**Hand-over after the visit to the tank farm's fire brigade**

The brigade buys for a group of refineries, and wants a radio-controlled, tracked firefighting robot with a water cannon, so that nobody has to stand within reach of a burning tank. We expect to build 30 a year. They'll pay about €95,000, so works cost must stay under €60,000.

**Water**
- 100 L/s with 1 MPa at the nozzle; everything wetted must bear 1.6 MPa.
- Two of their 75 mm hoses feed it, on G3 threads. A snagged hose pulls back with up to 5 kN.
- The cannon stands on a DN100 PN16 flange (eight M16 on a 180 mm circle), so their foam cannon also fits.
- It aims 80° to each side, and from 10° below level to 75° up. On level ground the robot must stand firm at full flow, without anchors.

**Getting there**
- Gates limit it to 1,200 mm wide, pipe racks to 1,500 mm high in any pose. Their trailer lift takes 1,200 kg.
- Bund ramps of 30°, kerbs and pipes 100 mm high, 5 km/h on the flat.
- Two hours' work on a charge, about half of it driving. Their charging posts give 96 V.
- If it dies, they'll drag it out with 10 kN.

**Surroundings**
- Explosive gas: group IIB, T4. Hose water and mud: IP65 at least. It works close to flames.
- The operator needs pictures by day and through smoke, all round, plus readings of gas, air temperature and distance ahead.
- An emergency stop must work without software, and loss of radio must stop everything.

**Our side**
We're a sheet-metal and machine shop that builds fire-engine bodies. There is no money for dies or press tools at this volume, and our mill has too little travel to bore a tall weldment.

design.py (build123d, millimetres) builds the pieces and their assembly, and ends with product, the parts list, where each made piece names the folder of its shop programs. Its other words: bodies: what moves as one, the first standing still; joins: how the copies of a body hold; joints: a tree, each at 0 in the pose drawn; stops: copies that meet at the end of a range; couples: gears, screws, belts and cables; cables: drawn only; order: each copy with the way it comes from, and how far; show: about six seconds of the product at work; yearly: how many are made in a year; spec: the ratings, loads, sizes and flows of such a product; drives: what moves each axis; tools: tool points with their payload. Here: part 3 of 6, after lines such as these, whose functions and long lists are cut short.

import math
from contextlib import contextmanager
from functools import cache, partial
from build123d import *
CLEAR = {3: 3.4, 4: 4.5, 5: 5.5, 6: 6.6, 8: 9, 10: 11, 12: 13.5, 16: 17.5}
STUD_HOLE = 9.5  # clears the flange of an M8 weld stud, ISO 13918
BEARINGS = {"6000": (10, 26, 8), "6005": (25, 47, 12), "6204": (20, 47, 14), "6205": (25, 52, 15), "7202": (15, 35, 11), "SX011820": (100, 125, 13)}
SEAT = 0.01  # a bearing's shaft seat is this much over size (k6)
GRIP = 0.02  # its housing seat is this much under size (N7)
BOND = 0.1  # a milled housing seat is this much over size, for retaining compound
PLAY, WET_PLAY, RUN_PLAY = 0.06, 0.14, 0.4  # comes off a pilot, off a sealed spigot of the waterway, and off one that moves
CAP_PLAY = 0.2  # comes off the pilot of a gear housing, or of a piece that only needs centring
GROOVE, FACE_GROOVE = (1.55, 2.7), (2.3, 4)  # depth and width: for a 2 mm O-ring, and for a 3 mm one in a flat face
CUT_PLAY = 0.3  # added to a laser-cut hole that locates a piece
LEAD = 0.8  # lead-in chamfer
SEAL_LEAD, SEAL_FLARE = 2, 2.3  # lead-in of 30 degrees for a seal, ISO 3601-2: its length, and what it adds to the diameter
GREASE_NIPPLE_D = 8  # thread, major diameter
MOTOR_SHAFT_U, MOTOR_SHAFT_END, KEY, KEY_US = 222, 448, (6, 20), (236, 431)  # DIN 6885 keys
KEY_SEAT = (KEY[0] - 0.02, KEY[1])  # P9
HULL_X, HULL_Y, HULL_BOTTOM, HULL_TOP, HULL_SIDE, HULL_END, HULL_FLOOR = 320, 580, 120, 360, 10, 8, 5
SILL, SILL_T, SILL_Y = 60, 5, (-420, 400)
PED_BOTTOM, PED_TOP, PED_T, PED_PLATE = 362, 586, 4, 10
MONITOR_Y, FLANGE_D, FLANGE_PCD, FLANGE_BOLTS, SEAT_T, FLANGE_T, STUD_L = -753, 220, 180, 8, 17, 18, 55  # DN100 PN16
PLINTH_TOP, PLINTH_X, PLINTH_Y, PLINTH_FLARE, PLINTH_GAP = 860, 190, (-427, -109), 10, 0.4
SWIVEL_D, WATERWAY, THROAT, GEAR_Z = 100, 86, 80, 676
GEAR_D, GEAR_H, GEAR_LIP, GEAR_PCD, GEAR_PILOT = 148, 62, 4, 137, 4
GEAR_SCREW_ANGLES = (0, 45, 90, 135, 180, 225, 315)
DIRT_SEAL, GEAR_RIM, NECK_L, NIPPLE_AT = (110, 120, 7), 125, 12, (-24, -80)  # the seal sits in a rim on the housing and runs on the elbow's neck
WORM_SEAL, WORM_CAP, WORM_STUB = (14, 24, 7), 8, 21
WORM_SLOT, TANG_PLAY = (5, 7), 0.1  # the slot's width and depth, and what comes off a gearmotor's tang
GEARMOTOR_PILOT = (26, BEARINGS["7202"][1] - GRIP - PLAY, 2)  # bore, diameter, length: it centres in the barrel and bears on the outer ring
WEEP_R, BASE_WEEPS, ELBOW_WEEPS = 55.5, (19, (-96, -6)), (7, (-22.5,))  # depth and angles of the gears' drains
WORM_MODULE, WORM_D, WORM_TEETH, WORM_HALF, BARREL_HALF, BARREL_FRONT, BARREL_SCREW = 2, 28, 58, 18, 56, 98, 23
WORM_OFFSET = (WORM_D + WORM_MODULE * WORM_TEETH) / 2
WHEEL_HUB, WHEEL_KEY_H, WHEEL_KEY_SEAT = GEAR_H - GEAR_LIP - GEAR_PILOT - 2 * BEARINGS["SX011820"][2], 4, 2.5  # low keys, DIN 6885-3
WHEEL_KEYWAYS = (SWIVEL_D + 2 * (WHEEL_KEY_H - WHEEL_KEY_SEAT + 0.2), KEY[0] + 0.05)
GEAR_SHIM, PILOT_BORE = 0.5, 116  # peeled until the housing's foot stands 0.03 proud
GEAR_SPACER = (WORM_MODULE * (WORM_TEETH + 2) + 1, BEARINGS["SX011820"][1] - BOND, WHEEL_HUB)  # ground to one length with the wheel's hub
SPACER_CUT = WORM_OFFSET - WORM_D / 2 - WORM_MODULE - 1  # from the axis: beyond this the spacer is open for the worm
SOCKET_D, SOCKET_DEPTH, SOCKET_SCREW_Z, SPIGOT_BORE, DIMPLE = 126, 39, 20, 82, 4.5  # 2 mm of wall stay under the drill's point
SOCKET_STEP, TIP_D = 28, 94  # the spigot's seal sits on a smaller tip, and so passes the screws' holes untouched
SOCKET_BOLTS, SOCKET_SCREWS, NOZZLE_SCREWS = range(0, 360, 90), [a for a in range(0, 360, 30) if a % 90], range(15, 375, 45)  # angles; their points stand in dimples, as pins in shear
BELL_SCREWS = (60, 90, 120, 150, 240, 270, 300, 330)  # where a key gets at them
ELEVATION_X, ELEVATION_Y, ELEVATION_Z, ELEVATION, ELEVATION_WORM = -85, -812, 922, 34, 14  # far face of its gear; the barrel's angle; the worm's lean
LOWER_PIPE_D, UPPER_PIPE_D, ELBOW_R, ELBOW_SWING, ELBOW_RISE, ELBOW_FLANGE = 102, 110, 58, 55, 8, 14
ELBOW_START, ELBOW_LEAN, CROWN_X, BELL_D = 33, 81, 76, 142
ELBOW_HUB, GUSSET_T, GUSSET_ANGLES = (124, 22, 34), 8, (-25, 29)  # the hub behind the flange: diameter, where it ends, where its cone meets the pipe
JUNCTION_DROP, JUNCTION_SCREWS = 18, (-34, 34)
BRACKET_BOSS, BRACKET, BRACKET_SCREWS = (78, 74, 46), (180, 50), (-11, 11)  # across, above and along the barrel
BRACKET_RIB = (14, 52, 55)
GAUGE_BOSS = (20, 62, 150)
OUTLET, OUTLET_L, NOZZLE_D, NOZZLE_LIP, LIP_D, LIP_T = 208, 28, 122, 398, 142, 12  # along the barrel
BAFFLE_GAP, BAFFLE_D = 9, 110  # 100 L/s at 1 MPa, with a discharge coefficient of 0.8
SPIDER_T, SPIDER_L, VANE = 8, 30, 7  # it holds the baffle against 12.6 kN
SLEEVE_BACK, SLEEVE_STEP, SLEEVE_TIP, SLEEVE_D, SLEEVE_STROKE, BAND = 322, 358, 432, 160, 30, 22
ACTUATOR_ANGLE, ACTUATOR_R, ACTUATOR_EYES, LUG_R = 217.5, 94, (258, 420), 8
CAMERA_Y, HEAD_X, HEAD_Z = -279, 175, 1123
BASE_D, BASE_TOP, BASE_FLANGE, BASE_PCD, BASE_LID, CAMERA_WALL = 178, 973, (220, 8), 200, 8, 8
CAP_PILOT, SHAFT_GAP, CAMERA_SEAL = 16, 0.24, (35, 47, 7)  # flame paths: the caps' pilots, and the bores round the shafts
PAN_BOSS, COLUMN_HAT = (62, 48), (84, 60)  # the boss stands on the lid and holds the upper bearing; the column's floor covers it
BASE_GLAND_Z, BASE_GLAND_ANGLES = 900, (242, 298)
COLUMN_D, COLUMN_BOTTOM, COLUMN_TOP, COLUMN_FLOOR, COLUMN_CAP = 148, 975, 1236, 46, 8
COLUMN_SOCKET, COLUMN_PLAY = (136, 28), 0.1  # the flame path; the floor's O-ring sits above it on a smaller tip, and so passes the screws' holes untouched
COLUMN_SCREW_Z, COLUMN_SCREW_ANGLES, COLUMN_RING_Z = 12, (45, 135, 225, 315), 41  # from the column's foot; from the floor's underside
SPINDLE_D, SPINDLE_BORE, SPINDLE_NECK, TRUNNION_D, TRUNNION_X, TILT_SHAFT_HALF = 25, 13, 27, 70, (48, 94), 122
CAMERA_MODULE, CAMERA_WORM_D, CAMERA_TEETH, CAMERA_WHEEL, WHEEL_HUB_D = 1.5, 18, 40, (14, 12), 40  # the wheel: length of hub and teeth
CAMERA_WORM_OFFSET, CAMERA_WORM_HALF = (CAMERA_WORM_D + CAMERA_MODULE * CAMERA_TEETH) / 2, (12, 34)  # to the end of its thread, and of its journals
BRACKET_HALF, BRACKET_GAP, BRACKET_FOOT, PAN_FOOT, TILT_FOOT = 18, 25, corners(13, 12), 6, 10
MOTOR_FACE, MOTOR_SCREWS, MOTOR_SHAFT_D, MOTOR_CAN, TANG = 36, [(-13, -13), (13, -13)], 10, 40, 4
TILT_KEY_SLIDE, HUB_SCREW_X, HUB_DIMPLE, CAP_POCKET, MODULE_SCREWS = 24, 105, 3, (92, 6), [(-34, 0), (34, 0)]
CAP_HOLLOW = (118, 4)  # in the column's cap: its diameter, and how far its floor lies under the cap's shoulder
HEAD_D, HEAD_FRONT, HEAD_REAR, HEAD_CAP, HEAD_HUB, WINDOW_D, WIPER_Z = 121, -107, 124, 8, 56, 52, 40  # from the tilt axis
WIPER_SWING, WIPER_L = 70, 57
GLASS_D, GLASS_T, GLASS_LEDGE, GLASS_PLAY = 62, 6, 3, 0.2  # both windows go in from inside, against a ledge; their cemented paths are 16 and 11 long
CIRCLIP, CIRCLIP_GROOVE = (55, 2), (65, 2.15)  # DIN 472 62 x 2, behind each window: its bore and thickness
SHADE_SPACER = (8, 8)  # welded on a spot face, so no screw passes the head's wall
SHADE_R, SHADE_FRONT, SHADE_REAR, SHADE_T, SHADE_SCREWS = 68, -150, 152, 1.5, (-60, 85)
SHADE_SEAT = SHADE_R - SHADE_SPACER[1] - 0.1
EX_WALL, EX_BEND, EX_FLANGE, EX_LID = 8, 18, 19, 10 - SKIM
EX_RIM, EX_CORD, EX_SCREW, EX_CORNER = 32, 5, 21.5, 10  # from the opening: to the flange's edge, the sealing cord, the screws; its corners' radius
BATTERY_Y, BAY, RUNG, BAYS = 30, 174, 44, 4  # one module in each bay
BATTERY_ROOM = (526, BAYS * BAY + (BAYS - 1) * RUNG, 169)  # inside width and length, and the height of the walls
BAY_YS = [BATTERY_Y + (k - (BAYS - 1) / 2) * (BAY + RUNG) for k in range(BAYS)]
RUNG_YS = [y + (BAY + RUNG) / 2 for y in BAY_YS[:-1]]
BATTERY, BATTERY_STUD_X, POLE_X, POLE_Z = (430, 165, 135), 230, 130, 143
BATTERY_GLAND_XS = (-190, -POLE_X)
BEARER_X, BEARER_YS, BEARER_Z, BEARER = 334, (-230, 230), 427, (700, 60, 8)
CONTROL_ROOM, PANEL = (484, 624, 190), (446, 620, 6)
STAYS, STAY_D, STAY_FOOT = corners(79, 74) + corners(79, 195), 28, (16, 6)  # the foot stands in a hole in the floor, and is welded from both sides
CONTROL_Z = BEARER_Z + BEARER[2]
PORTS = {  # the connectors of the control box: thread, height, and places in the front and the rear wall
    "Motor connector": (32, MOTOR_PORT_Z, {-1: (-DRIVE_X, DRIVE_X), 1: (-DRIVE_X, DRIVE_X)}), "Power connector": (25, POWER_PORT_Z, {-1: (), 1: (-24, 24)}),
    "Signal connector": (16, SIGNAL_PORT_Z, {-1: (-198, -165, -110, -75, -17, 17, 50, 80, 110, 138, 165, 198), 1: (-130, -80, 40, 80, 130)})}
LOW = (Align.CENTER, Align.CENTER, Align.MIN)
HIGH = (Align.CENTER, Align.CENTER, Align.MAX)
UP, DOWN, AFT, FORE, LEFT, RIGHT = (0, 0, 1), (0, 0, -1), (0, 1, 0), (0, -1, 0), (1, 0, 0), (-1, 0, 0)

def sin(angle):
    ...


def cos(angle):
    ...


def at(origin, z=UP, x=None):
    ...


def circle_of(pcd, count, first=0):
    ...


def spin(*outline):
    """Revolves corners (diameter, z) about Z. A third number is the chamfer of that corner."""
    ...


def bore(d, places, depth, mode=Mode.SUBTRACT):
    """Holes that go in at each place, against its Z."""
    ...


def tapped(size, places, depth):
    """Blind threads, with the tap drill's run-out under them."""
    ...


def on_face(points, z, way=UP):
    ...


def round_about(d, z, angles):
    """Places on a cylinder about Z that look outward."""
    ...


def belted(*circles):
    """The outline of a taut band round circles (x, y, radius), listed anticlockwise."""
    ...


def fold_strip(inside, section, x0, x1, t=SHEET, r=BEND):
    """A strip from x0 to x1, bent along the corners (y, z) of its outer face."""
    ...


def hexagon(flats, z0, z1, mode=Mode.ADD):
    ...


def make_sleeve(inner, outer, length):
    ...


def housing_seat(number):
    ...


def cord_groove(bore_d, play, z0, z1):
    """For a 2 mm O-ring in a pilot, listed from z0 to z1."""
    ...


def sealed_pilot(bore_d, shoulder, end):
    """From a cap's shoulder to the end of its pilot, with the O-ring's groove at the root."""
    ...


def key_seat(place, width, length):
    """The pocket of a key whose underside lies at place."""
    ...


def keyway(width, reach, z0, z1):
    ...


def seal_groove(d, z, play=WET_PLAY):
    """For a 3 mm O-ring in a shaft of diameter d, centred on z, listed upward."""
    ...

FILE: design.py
def wheel_teeth(module, teeth, worm_d, z0, z1):
    """Right-handed involute teeth for a one-start worm, with a tooth on +X at mid-width."""
    pitch = module * teeth / 2
    base, radii = pitch * cos(20), (pitch - 1.25 * module, pitch - 0.2 * module, pitch + module)
    roll = lambda r: math.sqrt(max(r * r / base ** 2 - 1, 0)) - math.acos(min(base / r, 1))
    half = lambda r: math.degrees((math.pi / 4 - 0.05) * module / pitch + roll(pitch) - roll(r))
    polar = lambda r, a: (r * cos(a), r * sin(a))
    with BuildSketch() as section:
        with BuildLine():
            for a in (360 * k / teeth for k in range(teeth)):
                rising, falling = [polar(r, a - half(r)) for r in radii], [polar(r, a + half(r)) for r in radii[::-1]]
                ThreePointArc(*rising)
                RadiusArc(rising[-1], falling[0], -radii[-1])
                ThreePointArc(*falling)
                Line(falling[-1], polar(radii[0], a + 360 / teeth - half(radii[0])))
        make_face()
    twist = math.degrees((z1 - z0) * module / worm_d / pitch)
    loft([Pos(0, 0, z) * Rot(0, 0, turn) * section.sketch for z, turn in ((z0, -twist / 2), (z1, twist / 2))], ruled=True)

def worm_groove(module, worm_d, half):
    """Cuts a right-handed thread from z = -half to half, with a gap on +X at z = 0."""
    lead, root, crest = math.pi * module, worm_d / 2 - 1.25 * module, worm_d / 2 + 1.2 * module
    width = lambda r: lead / 4 + (r - worm_d / 2) * math.tan(math.radians(20))
    with BuildSketch(Plane.XZ) as section:
        Polygon((root, -width(root)), (crest, -width(crest)), (crest, width(crest)), (root, width(root)), align=None)
    turn = Solid.sweep(section.sketch.face(), Edge.make_helix(lead, lead, worm_d / 2), is_frenet=True)
    count = math.ceil(half / lead + 0.4)
    for k in range(-count, count):
        add(Pos(0, 0, k * lead) * turn, mode=Mode.SUBTRACT)


# ================================================================ monitor
def gear_screws():
    return [(GEAR_PCD / 2 * cos(a), GEAR_PCD / 2 * sin(a)) for a in GEAR_SCREW_ANGLES]


def barrel_end(side, z=0):
    return at((side * BARREL_HALF, -WORM_OFFSET, GEAR_H / 2 + z), (side, 0, 0), UP)


def barrel_front():
    return [at((x, -BARREL_FRONT, GEAR_H / 2 - JUNCTION_DROP), FORE) for x in JUNCTION_SCREWS]


def grease_port():
    return at((*NIPPLE_AT, GEAR_H))


def make_gear_housing():
    with BuildPart() as housing:
        with BuildSketch():
            Circle(GEAR_D / 2)
            Rectangle(2 * BARREL_HALF, BARREL_FRONT, align=(Align.CENTER, Align.MAX))
            fillet([v for v in vertices() if abs(abs(v.X) - BARREL_HALF) < 0.01 and -BARREL_FRONT + 1 < v.Y < 0], 11)
        extrude(amount=GEAR_H)
        spin((DIRT_SEAL[1], GEAR_H), (GEAR_RIM, GEAR_H), (GEAR_RIM, GEAR_H + DIRT_SEAL[2]), (DIRT_SEAL[1], GEAR_H + DIRT_SEAL[2], 0.5))
        bore(BEARINGS["SX011820"][1] + BOND, [at((0, 0, 0), DOWN)], GEAR_H - GEAR_LIP)
        bore(112, [at((0, 0, GEAR_H))], GEAR_LIP)
        bore(CLEAR[6], on_face(gear_screws(), GEAR_H), GEAR_H)
        bore(BEARINGS["7202"][1] - GRIP, [barrel_end(1)], 2 * BARREL_HALF)
        bore(GREASE_NIPPLE_D, [grease_port()], GEAR_H / 2)  # M8 x 1
        tapped(5, [barrel_end(side, z) for side in (-1, 1) for z in (-BARREL_SCREW, BARREL_SCREW)] + barrel_front(), 11)
    return housing.part


def wheel_keys():
    return [at((side * (SWIVEL_D / 2 - WHEEL_KEY_SEAT), 0, GEAR_H / 2), (side, 0, 0), UP) for side in (-1, 1)]


def make_swivel_spigot():
    """Z starts at the gear housing's foot."""
    d, seat, shoulder = SWIVEL_D, SWIVEL_D + SEAT, GEAR_H - GEAR_LIP
    step, end = shoulder + SOCKET_STEP, shoulder + SOCKET_DEPTH
    with BuildPart() as spigot:
        spin((SPIGOT_BORE, -12, 2), (d - RUN_PLAY, -12, 1), *seal_groove(d, -6, RUN_PLAY), (d - RUN_PLAY, 0), (107, 0, 0.5), (107, GEAR_PILOT), (seat, GEAR_PILOT), (seat, shoulder), (d - WET_PLAY, shoulder),
             (d - WET_PLAY, step, 0.5), (TIP_D - WET_PLAY, step), *seal_groove(TIP_D, end - 4), (TIP_D - WET_PLAY, end, 0.5), (SPIGOT_BORE, end, 1))
        bore(8.2, round_about(d, shoulder + SOCKET_SCREW_Z, [*SOCKET_BOLTS, *SOCKET_SCREWS]), DIMPLE)
        for key in wheel_keys():
            key_seat(key, *KEY_SEAT)
    return spigot.part


def make_worm_wheel(stock=0):
    """Hardened steel on a hardened worm, as in a slew drive: it slides at 0.09 m/s in grease. It is bonded on, over two keys."""
    half = WHEEL_HUB / 2
    with BuildPart() as wheel:
        wheel_teeth(WORM_MODULE, WORM_TEETH, WORM_D, 2 - half, half - 2)
        Cylinder(53.5, WHEEL_HUB + 2 * stock)
        Hole((SWIVEL_D + WET_PLAY) / 2)  # it slides over the upper bearing's seat
        Box(*WHEEL_KEYWAYS, WHEEL_HUB + 2 * stock, mode=Mode.SUBTRACT)
    return wheel.part


def make_bearing_spacer():
    """It stands round the worm wheel, between the bearings' outer rings."""
    with BuildPart() as spacer:
        add(make_sleeve(*GEAR_SPACER))
        split(bisect_by=Plane.XZ.offset(SPACER_CUT), keep=Keep.BOTTOM)
    return spacer.part


def make_worm():
    journal, shoulder, crest = BEARINGS["7202"][0] + SEAT, BARREL_HALF - BEARINGS["7202"][2], WORM_D + 2 * WORM_MODULE
    stub, end, drive_shoulder = WORM_SEAL[0], -BARREL_HALF - WORM_STUB, shoulder - GEARMOTOR_PILOT[2]
    with BuildPart() as worm:
        spin((0, end), (stub, end, 1), (stub, -BARREL_HALF), (journal, -BARREL_HALF), (journal, -shoulder), (21, -shoulder), (21, -WORM_HALF), (crest, -WORM_HALF),
             (crest, WORM_HALF), (21, WORM_HALF), (21, drive_shoulder), (journal, drive_shoulder), (journal, BARREL_HALF, 0.5), (0, BARREL_HALF))
        worm_groove(WORM_MODULE, WORM_D, WORM_HALF)
        with Locations((0, 0, BARREL_HALF)):
            Box(20, *WORM_SLOT, align=HIGH, mode=Mode.SUBTRACT)  # takes the gearmotor's tang
        bore(5, round_about(stub, end + 7, (0,)), stub)  # a bar turns it by hand
    return worm.part


def make_worm_cap():
    with BuildPart() as cap:
        with BuildSketch():
            RectangleRounded(GEAR_H, 36, 4)
            Circle(WORM_SEAL[1] / 2, mode=Mode.SUBTRACT)
            with Locations((-BARREL_SCREW, 0), (BARREL_SCREW, 0)):
                Circle(CLEAR[5] / 2, mode=Mode.SUBTRACT)
        extrude(amount=WORM_CAP)
    return cap.part


def gearmotor_flange(reach):
    """The face that bolts on the barrel's end, with its pilot, and wells for its two screws."""
    recess, pilot, length = GEARMOTOR_PILOT
    Box(GEAR_H, 38, reach, align=LOW)
    spin((0, -length), (pilot, -length, 0.5), (pilot, 0), (0, 0))
    bore(recess, [at((0, 0, -length), DOWN)], length + 2)
    bore(14.1, [at((0, 0, 0), DOWN)], 22.1)
    bore(CLEAR[5], on_face([(-BARREL_SCREW, 0), (BARREL_SCREW, 0)], 0, DOWN), 7)
    bore(10, on_face([(-BARREL_SCREW, 0), (BARREL_SCREW, 0)], 7, DOWN), 120)


def make_slew_gearmotor():
    with BuildPart() as motor:
        with Locations((0, 0, 62)):
            Box(76, 74, 72)
        fillet(motor.edges(), 6)
        with Locations(at((0, -37, 69), FORE)):
            Cylinder(42, 8, align=LOW)
            Cylinder(40, 104, align=LOW)
        fillet(motor.edges().group_by(Axis.Y)[0], 8)
        with Locations((12, 36, 72)):
            Box(90, 11, 4, align=(Align.CENTER, Align.MIN, Align.CENTER))  # its hand lever, stowed
        gearmotor_flange(28)
    return motor.part


def make_elevation_gearmotor():
    with BuildPart() as motor:
        with Locations((0, 0, 20)):
            Box(GEAR_H, 50, 26)
        fillet(motor.edges(), 4)
        with Locations((0, 0, 20)):
            Cylinder(24, 66, align=LOW)
        fillet(motor.edges().group_by(Axis.Z)[-1], 5)
        gearmotor_flange(10)
    return motor.part


def make_gearmotor_shaft():
    with BuildPart() as shaft:
        spin((0, 0.5), (14, 0.5), (14, 22), (0, 22))
        with Locations((0, 0, 0.5)):
            Box(WORM_SLOT[0] - TANG_PLAY, 12, WORM_SLOT[1], align=HIGH)
    return shaft.part


def make_junction_box(width, length):
    screws = [(-JUNCTION_DROP, y) for y in JUNCTION_SCREWS]
    with BuildPart() as box:
        with BuildSketch():
            with Locations((-9, 0)):
                RectangleRounded(width, length, 7)
        extrude(amount=24)
        chamfer(box.edges().group_by(Axis.Z)[-1], 3)
        bore(CLEAR[5], on_face(screws, 24), 24)
        bore(10, on_face(screws, 24), 8)
    return box.part


def gear_foot(z):
    """From outside in: the pilot that holds the lower bearing, and the mouth of the seal's bore."""
    pilot, top, floor = BEARINGS["SX011820"][1] - CAP_PLAY, z + GEAR_PILOT - GEAR_SHIM, z - 0.5
    return [(pilot, z), (pilot, top), (PILOT_BORE, top), (PILOT_BORE, floor), (SWIVEL_D + SEAL_FLARE, floor), (SWIVEL_D, floor - SEAL_LEAD)]


def weep_mouths(weeps):
    return round_about(GEAR_D, -weeps[0], weeps[1])


def weep_holes(foot, weeps):
    """From the room under the lower bearing to relief valves: spent grease and seepage leave here."""
    depth, angles = weeps
    bore(4, [foot * Pos(WEEP_R * cos(a), WEEP_R * sin(a)) for a in angles], depth + 3.5)
    bore(6, [foot * p for p in weep_mouths(weeps)], 7)  # M6
    bore(5, [foot * p for p in weep_mouths(weeps)], GEAR_D / 2 - WEEP_R)


def make_relief_valve():
    with BuildPart() as valve:
        spin((0, -5), (6, -5, 0.4), (6, 0), (6.5, 0), (6.5, 6, 1), (0, 6))
        hexagon(8, 0, 3)
    return valve.part


def make_monitor_base():
    height = GEAR_Z - PED_TOP - SEAT_T
    with BuildPart() as base:
        spin((SWIVEL_D, SEAL_LEAD), (SWIVEL_D + SEAL_FLARE, 0), (FLANGE_D, 0, 1), (FLANGE_D, FLANGE_T, 2), (GEAR_D, FLANGE_T), (GEAR_D, height, 0.5), *gear_foot(height))
        bore(18, on_face(circle_of(FLANGE_PCD, FLANGE_BOLTS, 22.5), FLANGE_T), FLANGE_T)
        tapped(6, on_face(gear_screws(), height), 15)
        weep_holes(Pos(0, 0, height), BASE_WEEPS)
    return base.part


def socket_nose(d, stock):
    """An elbow slides over a swivel spigot, and its nose bears on the inner ring; Z starts there. The neck stands clear of the housing's screws."""
    neck = DIRT_SEAL[0]
    return [(0, -stock), (d, -stock)] if stock else [(0, 0), (neck - SEAL_FLARE, 0), (neck, SEAL_LEAD), (neck, NECK_L), (d, NECK_L)]


def socket_bore(stock):
    step, end = SOCKET_STEP + 0.5 - stock, SOCKET_DEPTH + 0.5 - stock
    wide, narrow = SWIVEL_D - 2 * stock, TIP_D - 2 * stock
    cored = [(wide, -stock), (wide, step), (narrow, step)]
    bored = [(wide + SEAL_FLARE / 2, 0), (wide, SEAL_LEAD / 2), (wide, step), (narrow + SEAL_FLARE, step), (narrow, step + SEAL_LEAD)]
    with BuildPart() as room:
        spin((0, -stock), *(cored if stock else bored), (narrow, end), (0, end))
    return room.part


def lower_socket(stock):
    beads = [corner for z in (29, 44) for corner in ((SOCKET_D, z), (SOCKET_D + 8, z + 3), (SOCKET_D + 8, z + 8), (SOCKET_D, z + 11))]
    with BuildPart() as socket:
        spin(*socket_nose(SOCKET_D, stock), *beads, (76, 64), (0, 64))
    return socket.part


def gusset(angle):
    with BuildPart() as web:
        with BuildSketch(Plane.XZ.rotated((0, 0, angle))):
            Polygon((10, 50), (SOCKET_D / 2 - 2, 50), (SOCKET_D / 2 - 2, 62), (10, 124), align=None)
        extrude(amount=GUSSET_T / 2, both=True)
        add(pipe(WATERWAY + 8, lower_path()), mode=Mode.SUBTRACT)
    return web.part


def upper_socket(stock):
    with BuildPart() as socket:
        spin(*socket_nose(BELL_D, stock), (BELL_D, 98), (0, 98))
        fillet(socket.edges().sort_by(Axis.Z)[-1], 66)
    return socket.part


def bell_chamber():
    with BuildPart() as chamber:
        spin((0, SOCKET_DEPTH + 3), (WATERWAY, SOCKET_DEPTH + 3), (BELL_D - 30, SOCKET_DEPTH + 11), (BELL_D - 36, 62), (BELL_D - 70, 80), (0, 86))
    return chamber.part


def pipe(d, path):
    with BuildPart() as solid:
        with BuildSketch(Plane(path @ 0, z_dir=path % 0)):
            Circle(d / 2)
        sweep(path=path)
    return solid.part


LOWER_ORIGIN = Vector(0, MONITOR_Y, GEAR_Z + GEAR_H - GEAR_LIP)
ELEVATION_GEAR = at((ELEVATION_X, ELEVATION_Y, ELEVATION_Z), LEFT, (0, sin(ELEVATION_WORM), -cos(ELEVATION_WORM)))
LOWER_FLANGE = Pos(-LOWER_ORIGIN) * ELEVATION_GEAR
BARREL = at((0, ELEVATION_Y, ELEVATION_Z), (0, -cos(ELEVATION), sin(ELEVATION)), LEFT)
UPPER_SOCKET = BARREL.inverse() * ELEVATION_GEAR * Pos(0, 0, GEAR_H - GEAR_LIP)


def lower_path():
    """Up out of the slew swivel, back and up behind the elevation gear, round its far side and into it."""
    start, way = Vector(0, 0, ELBOW_START), Vector(-cos(ELBOW_SWING), sin(ELBOW_SWING), 0)
    half_step = (way * (1 - cos(ELBOW_LEAN)) + Vector(UP) * sin(ELBOW_LEAN)) * ELBOW_R
    upright = start + half_step * 2
    over = upright + Vector(-ELBOW_R, 0, ELBOW_R)
    end = (LOWER_FLANGE * Pos(0, 0, -ELBOW_FLANGE + 6)).position
    with BuildLine() as path:
        Line((0, 0, 10), start)
        TangentArc(start, start + half_step, tangent=UP)
        TangentArc(upright, start + half_step, tangent=DOWN)
        TangentArc(upright, over, tangent=UP)
        TangentArc(over, (over.X, end.Y, end.Z), tangent=RIGHT)
        Line((over.X, end.Y, end.Z), end)
    return path.wire()


def lower_elbow_body(stock=0):
    hub, hub_end, cone_end = ELBOW_HUB
    with BuildPart() as flange:
        face = [(GEAR_D, GEAR_PILOT + stock), (SWIVEL_D - 2 * stock, GEAR_PILOT + stock)] if stock else [(GEAR_D, 0), *gear_foot(0)]
        spin((WATERWAY + 4, -cone_end), (LOWER_PIPE_D - 2, -cone_end), (hub, -hub_end), (hub, -ELBOW_FLANGE, 3), (GEAR_D, -ELBOW_FLANGE), *face,
             (SWIVEL_D - 2 * stock, stock - 13), (WATERWAY + 4, stock - 13))
    with BuildPart() as body:
        add(pipe(LOWER_PIPE_D, lower_path()))
        add(lower_socket(stock))
        add(LOWER_FLANGE * flange.part)
        add(pipe(WATERWAY, lower_path()), mode=Mode.SUBTRACT)
        add(socket_bore(stock), mode=Mode.SUBTRACT)
        bore(SWIVEL_D - 2 * stock, [LOWER_FLANGE * Pos(0, 0, GEAR_PILOT + stock)], GEAR_PILOT + 13)
        for angle in GUSSET_ANGLES:
            add(gusset(angle))
    return body.part


def make_lower_elbow():
    with BuildPart() as elbow:
        add(lower_elbow_body())
        bore(8, round_about(SOCKET_D, SOCKET_SCREW_Z, [*SOCKET_BOLTS, *SOCKET_SCREWS]), 15)  # M8
        bore(6, [LOWER_FLANGE * Pos(*p) for p in gear_screws()], ELBOW_FLANGE)  # M6
        weep_holes(LOWER_FLANGE, ELBOW_WEEPS)
    return elbow.part


def upper_path(run):
    """In the barrel's frame: out of the elevation swivel, round the near side and back to the middle."""
    start, way = Vector(CROWN_X - ELBOW_R, 0, 0), Vector(0, sin(ELBOW_RISE), cos(ELBOW_RISE))
    crown, end = start + (way + Vector(LEFT)) * ELBOW_R, Vector(0, 0, OUTLET)
    chord, both = end - crown, way + Vector(UP)
    a, b = 4 - both.dot(both), chord.dot(both)
    leg = (math.sqrt(b * b + a * chord.dot(chord)) - b) / a  # two arcs with equal tangent legs
    middle = (crown + end + (way - Vector(UP)) * leg) / 2
    with BuildLine() as path:
        Line((UPPER_SOCKET * Pos(0, 0, 10)).position, start)
        TangentArc(start, crown, tangent=LEFT)
        TangentArc(crown, middle, tangent=way)
        TangentArc(end, middle, tangent=DOWN)
        Line(end, end + Vector(0, 0, run))
    return path.wire()


def bracket_boss(along=0):
    return at(Vector(BRACKET_BOSS) + Vector(0, 0, along), AFT, LEFT)


def bracket_rib():
    """It carries the boss's face on under the bracket, and runs down into the pipe."""
    thickness, length, depth = BRACKET_RIB
    with BuildPart() as rib:
        with BuildSketch(Plane.XZ):
            Polygon((0, -depth), (length - 10, -depth), (length, -4), (length, 0), (0, 0), align=None)
        extrude(amount=thickness / 2, both=True)
        fillet([e for e in rib.edges() if e.center().X > length - 6 and abs(e.center().Y) > 1 and e.length > 3], 5)
    return rib.part


def upper_elbow_body(stock=0):
    with BuildPart() as outlet:
        d, end = SWIVEL_D + 2 * stock if stock else SWIVEL_D - WET_PLAY, OUTLET_L + 8 + stock
        spin((0, 0.5), (112, 0.5), (112, 8 + stock), (d, 8 + stock), *([(d, end)] if stock else [(d, end - SEAL_LEAD), (d - SEAL_FLARE, end)]), (0, end))
    with BuildPart() as body:
        add(pipe(UPPER_PIPE_D, upper_path(4)))
        add(UPPER_SOCKET * upper_socket(stock))
        add(Pos(0, 0, OUTLET) * outlet.part)
        with BuildSketch(Plane(bracket_boss())):
            RectangleRounded(36, 44, 10)
        extrude(amount=-45)
        add(bracket_boss() * bracket_rib())
        bore(22, [at(GAUGE_BOSS, AFT)], 24, Mode.ADD)
        add(pipe(WATERWAY, upper_path(4)), mode=Mode.SUBTRACT)
        with Locations((0, 0, OUTLET + 2)):
            Cone(WATERWAY / 2 - 1, THROAT / 2, 10, align=LOW, mode=Mode.SUBTRACT)
            Cylinder(THROAT / 2, 2 * OUTLET_L, align=LOW, mode=Mode.SUBTRACT)
        add(UPPER_SOCKET * bell_chamber(), mode=Mode.SUBTRACT)
        add(UPPER_SOCKET * socket_bore(stock), mode=Mode.SUBTRACT)
    return body.part


def make_upper_elbow():
    with BuildPart() as elbow:
        add(upper_elbow_body())
        bore(8, [UPPER_SOCKET * p for p in round_about(BELL_D, SOCKET_SCREW_Z, BELL_SCREWS)], 23)  # M8
        bore(8.2, round_about(SWIVEL_D, OUTLET + 20, NOZZLE_SCREWS), DIMPLE)
        tapped(6, [bracket_boss(a) for a in BRACKET_SCREWS], 11)
        bore(10, [at(GAUGE_BOSS, AFT)], 28)  # M10 x 1
    return elbow.part


def make_aiming_bracket():
    length, width = BRACKET
    with BuildPart() as bracket:
        with BuildSketch():
            with Locations((length / 2 - 20, 0)):
                RectangleRounded(length, width, 5)
            with Locations(*[(0, a) for a in BRACKET_SCREWS], *[(x, 0) for x in (80, 105, 130)]):
                Circle(CLEAR[6] / 2, mode=Mode.SUBTRACT)
        extrude(amount=5)
    return bracket.part


def make_gauge():
    with BuildPart() as gauge:
        spin((0, -9), (10, -9), (10, 0), (12, 0), (12, 12), (41, 12, 3), (41, 30), (43, 30), (43, 36, 1), (37, 36), (37, 35), (0, 35))
        hexagon(14, 0, 8)
    return gauge.part


NOZZLE_BACK = OUTLET + 8
SPIDER_Z = NOZZLE_BACK + OUTLET_L


def make_nozzle_body():
    seal = SPIDER_Z - 6
    with BuildPart() as body:
        spin((SWIVEL_D, NOZZLE_BACK, 1.5), (116, NOZZLE_BACK, 1), (116, SPIDER_Z), (NOZZLE_D - RUN_PLAY, SPIDER_Z + 3), (NOZZLE_D - RUN_PLAY, NOZZLE_LIP - LIP_T),
             (LIP_D - WET_PLAY, NOZZLE_LIP - LIP_T, 1), *seal_groove(LIP_D, NOZZLE_LIP - LIP_T / 2), (LIP_D - WET_PLAY, NOZZLE_LIP, 1),
             (100, NOZZLE_LIP), (WATERWAY, NOZZLE_LIP - 20), (WATERWAY, SPIDER_Z + SPIDER_T), (SWIVEL_D, SPIDER_Z + SPIDER_T),
             (SWIVEL_D, seal + 2), (SWIVEL_D + 4.7, seal + 2), (SWIVEL_D + 4.7, seal - 2), (SWIVEL_D, seal - 2))
        bore(8, round_about(116, OUTLET + 20, NOZZLE_SCREWS), 10)  # M8
        tapped(6, round_about(NOZZLE_D, ACTUATOR_EYES[0], (ACTUATOR_ANGLE,)), 12)
    return body.part


def spider_windows():
    with BuildSketch() as window:
        with Locations((VANE / 2, VANE / 2)):
            Rectangle(WATERWAY, WATERWAY, align=Align.MIN)
        Circle(WATERWAY / 2, mode=Mode.INTERSECT)
        fillet(vertices().sort_by_distance((0, 0, 0))[0], 20)
        fillet(vertices().sort_by_distance((0, 0, 0))[-2:], 5.5)
    return [Rot(0, 0, 90 * k) * window.sketch for k in range(4)]


def spider_blank():
    rim, vanes = SWIVEL_D - CAP_PLAY, WATERWAY - 4
    with BuildPart() as blank:
        spin((CLEAR[12], 0), (rim, 0, 0.5), (rim, SPIDER_T, 0.5), (vanes, SPIDER_T), (vanes, SPIDER_L, 1), (CLEAR[12], SPIDER_L))
    return blank.part


def make_spider():
    with BuildPart() as spider:
        add(spider_blank())
        for window in spider_windows():
            extrude(window, amount=SPIDER_L, mode=Mode.SUBTRACT)
    return spider.part


def make_baffle_stem():
    back, front = SPIDER_Z + SPIDER_L, NOZZLE_LIP + BAFFLE_GAP
    with BuildPart() as stem:
        spin((0, back), (22, back, 0.5), (22, front, 0.5), (0, front))
        tapped(12, [at((0, 0, back), DOWN), at((0, 0, front))], 23)
    return stem.part


def make_baffle():
    with BuildPart() as baffle:
        spin((CLEAR[12], 0), (BAFFLE_D, 0, 0.5), (BAFFLE_D, 6, 1), (30, 12), (22, 12), (22, 16), (CLEAR[12], 16))
    return baffle.part


def sleeve_blank(collar):
    step = NOZZLE_LIP - LIP_T - 2
    tip = [(SLEEVE_D, ACTUATOR_EYES[1]), (collar, ACTUATOR_EYES[1])] if collar > SLEEVE_D else []
    with BuildPart() as sleeve:
        spin((NOZZLE_D, SLEEVE_BACK, 1.5), (136, SLEEVE_BACK, 1.5), (136, SLEEVE_STEP), (SLEEVE_D - 4, SLEEVE_STEP, 1), (SLEEVE_D - 4, SLEEVE_STEP + BAND), (SLEEVE_D, SLEEVE_STEP + BAND),
             *tip, (collar, SLEEVE_TIP), (LIP_D + 2 * SEAL_FLARE, SLEEVE_TIP), (LIP_D, SLEEVE_TIP - 2 * SEAL_LEAD), (LIP_D, step), (NOZZLE_D, step, 1))
    return sleeve.part


def sleeve_lug():
    return ACTUATOR_R * cos(ACTUATOR_ANGLE), ACTUATOR_R * sin(ACTUATOR_ANGLE)


def make_nozzle_sleeve():
    """Its straight bore turns the water into a jet; the body's lip fills that bore, so the water does not push the sleeve.
    The actuator takes it by a lug at the tip, and the bore that the seal runs in is unbroken."""
    with BuildPart() as sleeve:
        add(sleeve_blank(SLEEVE_D))
        with BuildSketch(Plane.XY.offset(ACTUATOR_EYES[1])):
            Circle(SLEEVE_D / 2)
            add(Rot(0, 0, ACTUATOR_ANGLE) * belted((ACTUATOR_R - 30, 0, 22), (ACTUATOR_R, 0, LUG_R)))
            fillet([v for v in vertices() if math.dist((v.X, v.Y), sleeve_lug()) < 30 and math.hypot(v.X, v.Y) < SLEEVE_D / 2 + 0.01], 7)
            Circle(SLEEVE_D / 2 - 4, mode=Mode.SUBTRACT)
        extrude(amount=SLEEVE_TIP - ACTUATOR_EYES[1])
        bore(CLEAR[6], on_face([sleeve_lug()], SLEEVE_TIP), SLEEVE_TIP - ACTUATOR_EYES[1])
    return sleeve.part


def make_lock_screw():
    with BuildPart() as screw:
        Box(17, 17, 10, align=LOW)
        chamfer(screw.edges().group_by(Axis.Z)[-1], 1.5)
        spin((0, -13), (8, -13, 1.2), (8, 0), (0, 0))
    return screw.part


def make_actuator_case():
    back, front, waist = ACTUATOR_EYES[0] + 6, ACTUATOR_EYES[1] - SLEEVE_STROKE - 10, SLEEVE_STEP - SLEEVE_STROKE - 8
    eye = at((8, 0, ACTUATOR_EYES[0]), LEFT)
    with BuildPart() as case:
        spin((0, back), (30, back, 2), (30, waist), (24, waist + 4), (24, front, 1), (10.1, front), (10.1, front - 10), (16.1, front - 10), (16.1, front - 20 - SLEEVE_STROKE), (0, front - 20 - SLEEVE_STROKE))
        bore(16, [eye], ACTUATOR_R + 8 - NOZZLE_D / 2, Mode.ADD)
        bore(CLEAR[6], [eye], ACTUATOR_R)
    return case.part


def make_actuator_rod():
    nut = ACTUATOR_EYES[1] - SLEEVE_STROKE - 20
    with BuildPart() as rod:
        spin((0, nut - 10), (16, nut - 10), (16, nut), (10, nut), (10, ACTUATOR_EYES[1]), (0, ACTUATOR_EYES[1]))
        bore(6, [at((0, 0, ACTUATOR_EYES[1]))], 12)
    return rod.part


# ================================================================ camera unit
BASE_FOOT = PLINTH_TOP + BASE_FLANGE[1]
COLUMN_FOOT, COLUMN_BORE, HEAD_BORE = COLUMN_BOTTOM + 6, COLUMN_D - 2 * CAMERA_WALL, HEAD_D - 2 * CAMERA_WALL
LID_DEPTH, PAN_REACH = BASE_LID + CAP_PILOT, CAMERA_WHEEL[0] + CAMERA_WHEEL[1] / 2  # the worm hangs this far under the lid
PAN_BEARING, TILT_BEARING = PAN_BOSS[1] - CAMERA_SEAL[2], TRUNNION_X[1] - CAMERA_SEAL[2]  # the faces behind the seals
WHEEL_KEY = at((SPINDLE_D / 2 - 3.5, 0, -CAMERA_WHEEL[0] / 2), LEFT, UP)  # from the middle of the teeth
TILT_DROP = COLUMN_TOP - COLUMN_CAP - CAP_HOLLOW[1] - HEAD_Z - CAMERA_WORM_OFFSET


def bored_tube(d, z0, z1):
    inner = d - 2 * CAMERA_WALL
    spin((inner, z0, 0.5), (d, z0), (d, z1), (inner, z1, 0.5))


def make_base_flange():
    with BuildPart() as flange:
        with BuildSketch():
            Circle(BASE_FLANGE[0] / 2)
            with Locations(*circle_of(BASE_PCD, 4, 45)):
                Circle(CLEAR[8] / 2, mode=Mode.SUBTRACT)
        extrude(amount=BASE_FLANGE[1])
    return flange.part


def base_screws():
    return circle_of(BASE_D - CAMERA_WALL, 6, 30)


def make_base_tube():
    length = BASE_TOP - BASE_LID - BASE_FOOT
    with BuildPart() as tube:
        bored_tube(BASE_D, 0, length)
        bore(16, round_about(BASE_D, BASE_GLAND_Z - BASE_FOOT, BASE_GLAND_ANGLES), 12)  # M16 x 1.5
        tapped(4, on_face(base_screws(), length), 10)
    return tube.part


def sealed_seat(mouth, way):
    """From a face inward: room for a seal and a 6005, a relief for its inner ring, and the start of the shaft's flame path."""
    seat, width = housing_seat("6005")
    floor = mouth + way * (width + CAMERA_SEAL[2])
    return [(seat, mouth, LEAD), (seat, floor), (40, floor), (40, floor + way), (SPINDLE_D + SHAFT_GAP, floor + way)]


def seal_journal(face, way):
    """From a bearing's inner ring outward: a shoulder, a lead-in, and the land that the seal runs on."""
    return [(31, face), (31, face + way), (CAMERA_SEAL[0] - SEAL_FLARE, face + way), (CAMERA_SEAL[0], face + way * (1 + SEAL_LEAD))]


def make_base_lid():
    """Z points down from its top."""
    (seat, width), (boss, height) = housing_seat("6005"), PAN_BOSS
    floor = LID_DEPTH - width
    with BuildPart() as lid:
        spin(*sealed_seat(-height, 1)[::-1], (boss, -height, 1), (boss, 0), (BASE_D, 0, 0.5), (BASE_D, BASE_LID), *sealed_pilot(BASE_D - 2 * CAMERA_WALL, BASE_LID, LID_DEPTH),
             (seat, LID_DEPTH, LEAD), (seat, floor), (40, floor), (40, floor - 1), (SPINDLE_D + SHAFT_GAP, floor - 1))
        bore(CLEAR[4], on_face(base_screws(), 0, DOWN), BASE_LID)
        tapped(4, on_face([(CAMERA_WORM_OFFSET + x, y) for x, y in BRACKET_FOOT], LID_DEPTH), 12)
    return lid.part


def pan_key():
    return Pos(0, 0, LID_DEPTH + PAN_REACH) * Rot(0, 0, 180) * WHEEL_KEY


def make_pan_spindle():
    """Z points down from the base's top."""
    top, collar, end = BASE_TOP - COLUMN_BOTTOM - COLUMN_HAT[1], BASE_TOP - COLUMN_BOTTOM - PAN_BOSS[1], LID_DEPTH + sum(CAMERA_WHEEL)
    with BuildPart() as spindle:
        spin((SPINDLE_BORE, top, 0.5), (SPINDLE_NECK - PLAY, top, LEAD), (SPINDLE_NECK - PLAY, collar), (CAMERA_SEAL[0], collar), *seal_journal(-PAN_BEARING, -1)[::-1], (SPINDLE_D + SEAT, -PAN_BEARING),
             (SPINDLE_D + SEAT, LID_DEPTH), (SPINDLE_D - 0.03, LID_DEPTH), (SPINDLE_D - 0.03, end, LEAD), (SPINDLE_BORE, end, 0.5))
        key_seat(pan_key(), *KEY_SEAT)
    return spindle.part


def make_slip_ring_rotor():
    with BuildPart() as rotor:
        spin((0, -26), (SPINDLE_BORE - 0.1, -26), (SPINDLE_BORE - 0.1, 0), (22, 0), (22, 3), (8.1, 3), (8.1, -20), (0, -20))
    return rotor.part


def column_screws():
    return circle_of(COLUMN_D - CAMERA_WALL, 6, 30)


def make_column_floor():
    step, top, (hat, crown), room = COLUMN_FOOT - COLUMN_BOTTOM, COLUMN_FLOOR, COLUMN_HAT, PAN_BOSS[0] + 4
    pilot, tip = COLUMN_SOCKET[0] - COLUMN_PLAY, step + COLUMN_SOCKET[1]
    with BuildPart() as floor:
        spin((SPINDLE_NECK, PAN_BOSS[1], 0.5), (room, PAN_BOSS[1]), (room, 0, 0.5), (COLUMN_D, 0, 0.5), (COLUMN_D, step), (pilot, step), (pilot, tip, 0.5), (COLUMN_BORE - CAP_PLAY, tip),
             *cord_groove(COLUMN_BORE, CAP_PLAY, COLUMN_RING_Z - GROOVE[1] / 2, COLUMN_RING_Z + GROOVE[1] / 2), (COLUMN_BORE - CAP_PLAY, top, LEAD), (hat, top), (hat, crown, 1), (SPINDLE_NECK, crown, 0.5))
        tapped(5, round_about(COLUMN_SOCKET[0], step + COLUMN_SCREW_Z, COLUMN_SCREW_ANGLES), 12)
    return floor.part


def make_column():
    length, socket, step = COLUMN_TOP - COLUMN_CAP - COLUMN_FOOT, COLUMN_SOCKET[0], COLUMN_SOCKET[1] + 0.5
    with BuildPart() as column:
        spin((socket, 0, 0.5), (COLUMN_D, 0), (COLUMN_D, length), (COLUMN_BORE, length, 0.5), (COLUMN_BORE, step + SEAL_LEAD), (COLUMN_BORE + SEAL_FLARE, step), (socket, step))
        bore(TRUNNION_D - 6, round_about(COLUMN_D, HEAD_Z - COLUMN_FOOT, (0,)), COLUMN_D)
        bore(CLEAR[5], round_about(COLUMN_D, COLUMN_SCREW_Z, COLUMN_SCREW_ANGLES), 10)
        tapped(4, on_face(column_screws(), length), 10)
    return column.part


def column_cap_blank():
    with BuildPart() as cap:
        spin((0, -CAP_PILOT), *sealed_pilot(COLUMN_BORE, 0, -CAP_PILOT)[::-1], (COLUMN_D, 0), (COLUMN_D, COLUMN_CAP, 1), (0, COLUMN_CAP))
    return cap.part


def make_column_cap():
    with BuildPart() as cap:
        add(column_cap_blank())
        bore(CAP_HOLLOW[0], [at((0, 0, -CAP_PILOT), DOWN)], CAP_PILOT - CAP_HOLLOW[1])
        bore(CLEAR[4], on_face(column_screws(), COLUMN_CAP), COLUMN_CAP)
        tapped(4, on_face(BRACKET_FOOT, -CAP_HOLLOW[1], DOWN), 7)
    return cap.part


def make_trunnion():
    inner, outer = TRUNNION_X
    with BuildPart() as trunnion:
        spin((SPINDLE_D + SHAFT_GAP, inner, 0.5), (TRUNNION_D - 6.1, inner, LEAD), (TRUNNION_D - 6.1, COLUMN_D / 2), (TRUNNION_D, COLUMN_D / 2), (TRUNNION_D, outer, 1), *sealed_seat(outer, -1))
    return trunnion.part


def tilt_key_seat():
    """It is long, so that the key slides into the wheel from the side."""
    return WHEEL_KEY * Pos(TILT_KEY_SLIDE / 2, 0), KEY[0] + 0.02, KEY[1] + TILT_KEY_SLIDE

def make_tilt_shaft():
    """X points up."""
    with BuildPart() as shaft:
        spin((12, -TILT_SHAFT_HALF, 0.5), (SPINDLE_D - 0.01, -TILT_SHAFT_HALF, LEAD), (SPINDLE_D - 0.01, TILT_SHAFT_HALF, LEAD), (12, TILT_SHAFT_HALF, 0.5))
        key_seat(*tilt_key_seat())
        bore(11, [p for z in (-34, 34) for p in round_about(SPINDLE_D, z, (180,))], SPINDLE_D / 2)  # the heads' leads go in here
        bore(6.1, [p for z in (-HUB_SCREW_X, HUB_SCREW_X) for p in round_about(SPINDLE_D, z, (180,))], HUB_DIMPLE)  # the hubs' screws stand in these, and clock the heads
    return shaft.part


def make_camera_wheel():
    hub, width = CAMERA_WHEEL
    back = -width / 2 - hub
    with BuildPart() as wheel:
        wheel_teeth(CAMERA_MODULE, CAMERA_TEETH, CAMERA_WORM_D, -width / 2, width / 2)
        spin((0, back), (31, back), (31, back + 1), (WHEEL_HUB_D, back + 1), (WHEEL_HUB_D, -width / 2), (0, -width / 2))
        Hole(SPINDLE_D / 2)
        keyway(KEY[0] + 0.05, SPINDLE_D / 2 + 2.8, back, width / 2)
        bore(5, round_about(WHEEL_HUB_D, back + hub / 2, (0,)), 6)  # M5, over the key
    return wheel.part


def make_camera_worm():
    (thread, end), (journal, _, width), crest = CAMERA_WORM_HALF, BEARINGS["6000"], CAMERA_WORM_D + 2 * CAMERA_MODULE
    half = [(crest, thread), (13.5, thread), (13.5, end - width), (journal + SEAT, end - width), (journal + SEAT, end, 0.5), (0, end)]
    with BuildPart() as worm:
        spin(*[(d, -z, *edge) for d, z, *edge in half[::-1]], *half)
        worm_groove(CAMERA_MODULE, CAMERA_WORM_D, thread)
        with Locations((0, 0, end)):
            Box(crest, TANG, TANG, align=HIGH, mode=Mode.SUBTRACT)  # takes the gearmotor's tang
    return worm.part


def worm_bracket(height, foot):
    """Two ears with the worm's bearings, between a lip and the gearmotor's pilot. Z is the worm's axis; the foot lies height away along Y."""
    end = CAMERA_WORM_HALF[1]
    hollows = [(height - foot, BRACKET_GAP), (height - foot, -BRACKET_GAP)]
    with BuildPart() as bracket:
        with BuildSketch(Plane.YZ):
            Polygon((height, MOTOR_FACE), (-BRACKET_HALF, MOTOR_FACE), (-BRACKET_HALF, BRACKET_GAP), *hollows, (-BRACKET_HALF, -BRACKET_GAP), (-BRACKET_HALF, -end - 3), (height, -end - 3), align=None)
            fillet([vertices().sort_by_distance(p)[0] for p in hollows], 6)
        extrude(amount=BRACKET_HALF, both=True)
        bore(BEARINGS["6000"][1] + SEAT, [at((0, 0, MOTOR_FACE))], MOTOR_FACE + end)
        bore(21, [at((0, 0, -end))], 3)
        bore(4, on_face(MOTOR_SCREWS, MOTOR_FACE), MOTOR_FACE - BRACKET_GAP)  # M4
        bore(CLEAR[4], [at((x, height, z), AFT) for x, z in BRACKET_FOOT], foot)
    return bracket.part


def make_pan_bracket():
    return worm_bracket(PAN_REACH, PAN_FOOT)


def make_tilt_bracket():
    return worm_bracket(TILT_DROP, TILT_FOOT)


def make_camera_gearmotor():
    pilot, reach = BEARINGS["6000"][1] - PLAY, CAMERA_WORM_HALF[1] - MOTOR_FACE
    with BuildPart() as motor:
        with BuildSketch():
            RectangleRounded(2 * BRACKET_HALF, 2 * BRACKET_HALF, 4)
        extrude(amount=20)
        with Locations(at((0, -BRACKET_HALF, 12), FORE)):
            Cylinder(12, MOTOR_CAN, align=LOW)
        spin((21, reach), (pilot, reach, 0.5), (pilot, 0), (21, 0))
        bore(MOTOR_SHAFT_D + 0.1, [at((0, 0, 0), DOWN)], 15.1)
        with Locations(*on_face(MOTOR_SCREWS, 20)):
            CounterBoreHole(CLEAR[4] / 2, 3.75, 4, 20)
    return motor.part


def make_camera_motor_shaft():
    end = CAMERA_WORM_HALF[1] - MOTOR_FACE + 0.5
    with BuildPart() as shaft:
        spin((0, end), (MOTOR_SHAFT_D, end), (MOTOR_SHAFT_D, 15), (0, 15))
        with Locations((0, 0, end)):
            Box(MOTOR_SHAFT_D - 1.2, TANG - TANG_PLAY, TANG, align=HIGH)
    return shaft.part


def head_screws():
    return circle_of(HEAD_D - CAMERA_WALL, 4, 0)


def shade_seats(r):
    return [p for z in SHADE_SCREWS for p in round_about(2 * r, z, (0,))]


def head_tube(hand):
    """Z points aft from the tilt axis and X up."""
    front, rear = HEAD_FRONT + HEAD_CAP, HEAD_REAR - HEAD_CAP
    with BuildPart() as tube:
        bored_tube(HEAD_D, front, rear)
        bore(HEAD_HUB - 16, round_about(HEAD_D, 0, (-90 * hand,)), 20)
        bore(SHADE_SPACER[0] + 2, shade_seats(SHADE_SEAT + 1), 1)
        tapped(4, on_face(head_screws(), rear) + on_face(head_screws(), front, DOWN), 10)
    return tube.part


def make_day_tube():
    return head_tube(1)


def make_thermal_tube():
    return head_tube(-1)


def make_head_hub():
    inner, outer = TRUNNION_X[1] + 1, HEAD_X - HEAD_D / 2
    with BuildPart() as hub:
        spin((SPINDLE_D, TILT_BEARING, LEAD), *seal_journal(TILT_BEARING, 1), (CAMERA_SEAL[0], inner), (HEAD_HUB, inner, 1), (HEAD_HUB, outer), (HEAD_HUB - 16.1, outer),
             (HEAD_HUB - 16.1, outer + 12, LEAD), (SPINDLE_D, outer + 12))
        bore(6, round_about(HEAD_HUB, HUB_SCREW_X, (0,)), 17)  # M6
    return hub.part


def head_cap(*middle):
    spin(*sealed_pilot(HEAD_BORE, 0, -CAP_PILOT)[::-1], (HEAD_D, 0), (HEAD_D, HEAD_CAP, 0.5), *middle)
    bore(CLEAR[4], on_face(head_screws(), HEAD_CAP), HEAD_CAP)


def window_seat():
    """From the ledge inward: the glass's seat and the circlip's groove."""
    back, (groove, width) = GLASS_LEDGE - GLASS_T, CIRCLIP_GROOVE
    return [(WINDOW_D, GLASS_LEDGE), (GLASS_D, GLASS_LEDGE), (GLASS_D, back), (groove, back), (groove, back - width), (GLASS_D, back - width), (GLASS_D, -CAP_PILOT, LEAD)]


def make_day_cap():
    with BuildPart() as cap:
        head_cap((WINDOW_D, HEAD_CAP), *window_seat())
        bore(8, [at((WIPER_Z, 0, HEAD_CAP))], HEAD_CAP + CAP_PILOT)  # M8 x 1
    return cap.part


def make_day_window():
    """Stepped: an explosion presses its rim on the ledge, and its face lies flush with the cap, where the wiper runs."""
    rim, face, top = GLASS_D - GLASS_PLAY, WINDOW_D - GLASS_PLAY, GLASS_T + HEAD_CAP - GLASS_LEDGE
    with BuildPart() as window:
        spin((0, 0), (rim, 0), (rim, GLASS_T), (face, GLASS_T), (face, top), (0, top))
    return window.part


def make_circlip():
    inner, t = CIRCLIP
    with BuildPart() as clip:
        add(make_sleeve(inner, CIRCLIP_GROOVE[0], t))
        with Locations((0, inner / 2, 0)):
            Box(14, 14, t, align=LOW, mode=Mode.SUBTRACT)
    return clip.part


def make_thermal_cap():
    with BuildPart() as cap:
        head_cap((WINDOW_D + 6, HEAD_CAP), (WINDOW_D + 6, HEAD_CAP - 2), (WINDOW_D, HEAD_CAP - 2), *window_seat())
    return cap.part


def rear_cap_blank():
    with BuildPart() as cap:
        head_cap((100, HEAD_CAP), (100, HEAD_CAP + 12, 5), (0, HEAD_CAP + 12), (0, -CAP_PILOT))
    return cap.part


def make_rear_cap():
    with BuildPart() as cap:
        add(rear_cap_blank())
        bore(CAP_POCKET[0], [at((0, 0, -CAP_PILOT), DOWN)], CAP_PILOT + CAP_POCKET[1])
        tapped(4, on_face(MODULE_SCREWS, CAP_POCKET[1], DOWN), 8)
    return cap.part


def make_window_guard():
    with BuildPart() as guard:
        with BuildSketch():
            Circle(WINDOW_D / 2 + 2.9)
            with Locations(*[p for p in GridLocations(10.4, 10.4, 5, 5).local_locations if p.position.length < 22]):
                RectangleRounded(8, 8, 1, mode=Mode.SUBTRACT)
        extrude(amount=2)
    return guard.part


def make_camera_module():
    """Z points forward from the rear cap."""
    with BuildPart() as module:
        Box(80, 40, 4, align=LOW)
        Box(56, 60, 144, align=LOW)
        Cylinder(24, 216, align=LOW)
        bore(CLEAR[4], on_face(MODULE_SCREWS, 4), 4)
    return module.part


def sun_shade(hand):
    """Z points aft and X up."""
    with BuildPart() as trimmed:
        with BuildSketch(Plane.XZ.rotated((0, 0, -95))):
            Polygon((SHADE_R, SHADE_FRONT), (SHADE_R + SHADE_T, SHADE_FRONT), (SHADE_R + SHADE_T, SHADE_REAR), (SHADE_R, SHADE_REAR), align=None)
        revolve(axis=Axis.Z, revolution_arc=190)
        with BuildSketch(Plane.XZ):
            Polygon((-10, SHADE_FRONT), (52, SHADE_FRONT), (-10, SHADE_FRONT + 75), align=None)
            Polygon((-10, SHADE_REAR), (-10, SHADE_REAR - 35), (25, SHADE_REAR), align=None)
        extrude(amount=2 * SHADE_R, both=True, mode=Mode.SUBTRACT)
        bore(CLEAR[4], shade_seats(SHADE_R + 3), 6)
        bore(HEAD_HUB + 6, round_about(2 * SHADE_R + 6, 0, (-90 * hand,)), 20)
    with BuildPart() as shade:  # its edges are square to the sheet
        thicken(trimmed.faces().filter_by(lambda f: f.radius and abs(f.radius - SHADE_R) < 0.01)[0], -SHADE_T)
    return shade.part


def make_day_shade():
    return sun_shade(1)


def make_thermal_shade():
    return sun_shade(-1)


def make_wiper_motor():
    with BuildPart() as motor:
        spin((4.05, 0), (4.05, 20.05), (0, 20.05), (0, WIPER_L), (20, WIPER_L, 1), (20, HEAD_CAP + CAP_PILOT), (8, HEAD_CAP + CAP_PILOT), (8, 0))
    return motor.part


def make_wiper_arm():
    with BuildPart() as arm:
        with BuildSketch(Plane.XY.offset(3)):
            with Locations((34, 0)):
                SlotCenterToCenter(68, 5)
            Circle(5.5)
        extrude(amount=3)
        bore(4, [at((0, 0, 6))], 3)
    return arm.part


def make_wiper_blade():
    with BuildPart() as blade:
        with Locations((46, 0, 3)):
            Box(50, 1.5, 3.3, align=HIGH)  # it presses 0.3 on the glass
    return blade.part


# ================================================================ battery and controls
def lid_screws(room, rows, bars):
    """So many rows along each long side, and four more screws across each bar."""
    x, y = room[0] / 2 + EX_SCREW, room[1] / 2 + EX_SCREW
    return [(side * x, y * (2 * k / (rows - 1) - 1)) for side in (-1, 1) for k in range(rows)] + [(x * k / 5, bar) for bar in (-y, *bars, y) for k in (-3, -1, 1, 3)]


BATTERY_SCREWS, CONTROL_SCREWS = lid_screws(BATTERY_ROOM, 9, [y - BATTERY_Y for y in RUNG_YS]), lid_screws(CONTROL_ROOM, 7, [])
BATTERY_OPENINGS, CONTROL_OPENINGS = [(y - BATTERY_Y, BAY) for y in BAY_YS], [(0, CONTROL_ROOM[1])]


def ex_tray(room):
    """The floor and the long sides. X runs along it."""
    half, end = room[0] / 2 + EX_WALL, room[1] / 2 + EX_WALL
    with BuildPart() as tray:
        fold_strip((0, 0, 50), [(-half, room[2]), (-half, 0), (half, 0), (half, room[2])], -end, end, t=EX_WALL, r=EX_BEND)
    return tray.part


def ex_wall(room, cuts):
    """It stands across a tray; Y starts at the tray's underside."""
    with BuildPart() as wall:
        with BuildSketch():
            with Locations((0, EX_WALL)):
                Rectangle(room[0], room[2] - EX_WALL, align=(Align.CENTER, Align.MIN))
            fillet(vertices().group_by(Axis.Y)[0], EX_BEND)
            add(cuts, mode=Mode.SUBTRACT)
        extrude(amount=EX_WALL)
    return wall.part


def ex_opening(room, opening, grow=0):
    with BuildSketch() as outline:
        with Locations((0, opening[0])):
            RectangleRounded(room[0] + 2 * grow, opening[1] + 2 * grow, EX_CORNER + grow)
    return outline.sketch


def ex_plate(room, z0, z1, openings=()):
    with BuildPart() as plate:
        with BuildSketch(Plane.XY.offset(z0)):
            RectangleRounded(room[0] + 2 * EX_RIM, room[1] + 2 * EX_RIM, 11)
            for opening in openings:
                add(ex_opening(room, opening), mode=Mode.SUBTRACT)
        extrude(amount=z1 - z0)
    return plate.part


def ex_flange(room, openings, screws):
    with BuildPart() as flange:
        add(ex_plate(room, 0, EX_FLANGE, openings))
        tapped(8, on_face([p for p in screws if abs(p[0]) < room[0] / 2], EX_FLANGE), 12)
        bore(8, on_face([p for p in screws if abs(p[0]) > room[0] / 2], EX_FLANGE), EX_FLANGE)  # M8, through the rim outside the long walls
    return flange.part


def ex_lid(room, openings, screws):
    depth, width = FACE_GROOVE
    with BuildPart() as lid:
        add(ex_plate(room, 0, EX_LID))
        for opening in openings:
            extrude(ex_opening(room, opening, EX_CORD + width / 2) - ex_opening(room, opening, EX_CORD - width / 2), amount=depth, mode=Mode.SUBTRACT)
        bore(CLEAR[8], on_face(screws, EX_LID), EX_LID)
    return lid.part


def make_lid_seal(room, length):
    return pipe(3, ex_opening(room, (0, length), EX_CORD).wire())


def make_battery_tray():
    return ex_tray(BATTERY_ROOM)


def make_battery_end():
    with BuildSketch() as threads:
        with Locations(*[(x, EX_WALL + POLE_Z) for x in BATTERY_GLAND_XS]):
            Circle(12.5)  # M25 x 1.5
    return ex_wall(BATTERY_ROOM, threads.sketch)


def make_bulkhead():
    with BuildSketch() as notches:
        with Locations(*[(x, BATTERY_ROOM[2]) for x in (*BATTERY_GLAND_XS, POLE_X)]):
            SlotOverall(60, 24, rotation=90)  # for the cables
    return ex_wall(BATTERY_ROOM, notches.sketch)


def make_battery_flange():
    return ex_flange(BATTERY_ROOM, BATTERY_OPENINGS, BATTERY_SCREWS)


def make_battery_lid():
    return ex_lid(BATTERY_ROOM, BATTERY_OPENINGS, BATTERY_SCREWS)


def make_battery():
    with BuildPart() as battery:
        Box(*BATTERY, align=LOW)
        fillet(battery.edges().filter_by(Axis.Z), 10)
        Box(2 * BATTERY_STUD_X + 26, 60, 6, align=LOW)
        bore(STUD_HOLE, on_face([(-BATTERY_STUD_X, 0), (BATTERY_STUD_X, 0)], 6), 6)
        with Locations((-POLE_X, 0, BATTERY[2]), (POLE_X, 0, BATTERY[2])):
            Box(24, 24, 20, align=LOW)  # shrouded poles
        with Locations((0, 0, BATTERY[2])):
            Box(130, 20, 32, align=LOW)
            Box(110, 20, 24, align=LOW, mode=Mode.SUBTRACT)  # the handle
    return battery.part


def make_breather():
    with BuildPart() as breather:
        spin((0, -EX_WALL), (25, -EX_WALL), (25, 0), (24, 0), (24, 16, 2), (0, 16))
        hexagon(29, 0, 8)
    return breather.part


def make_bearer():
    with BuildPart() as bearer:
        with BuildSketch():
            RectangleRounded(*BEARER[:2], 8)
            with Locations((-BEARER_X, 0), (BEARER_X, 0)):
                Circle(CLEAR[10] / 2, mode=Mode.SUBTRACT)
        extrude(amount=BEARER[2])
    return bearer.part


def make_bearer_post():
    with BuildPart() as post:
        height = BEARER_Z - HULL_TOP - SILL_T
        spin((CLEAR[10], 0), (30, 0, 0.5), (30, height, 0.5), (CLEAR[10], height))
    return post.part


def make_control_tray():
    with BuildPart() as tray:
        add(ex_tray(CONTROL_ROOM))
        bore(STAY_FOOT[0] + CUT_PLAY, on_face([(y, x) for x, y in STAYS], EX_WALL), EX_WALL)
    return tray.part


def control_wall(wall):
    with BuildSketch() as threads:
        for size, z, xs in PORTS.values():
            for x in xs[wall]:
                with Locations((x, z - CONTROL_Z)):
                    Circle(size / 2)  # pitch 1.5
    return ex_wall(CONTROL_ROOM, threads.sketch)


def make_control_front():
    return control_wall(-1)


def make_control_back():
    return control_wall(1)


def make_control_stay(stock=0):
    """It ties the lid to the floor. Its top is milled and ground with the flange, and then tapped."""
    (foot, depth), length = STAY_FOOT, CONTROL_ROOM[2] + EX_FLANGE - EX_WALL + stock
    with BuildPart() as stay:
        spin((0, -depth), (foot, -depth, LEAD), (foot, 0), (STAY_D, 0), (STAY_D, length), (0, length))
        if not stock:
            tapped(8, [at((0, 0, length))], 14)
    return stay.part


def make_control_flange():
    return ex_flange(CONTROL_ROOM, CONTROL_OPENINGS, CONTROL_SCREWS)


def make_control_lid():
    return ex_lid(CONTROL_ROOM, CONTROL_OPENINGS, CONTROL_SCREWS + STAYS)
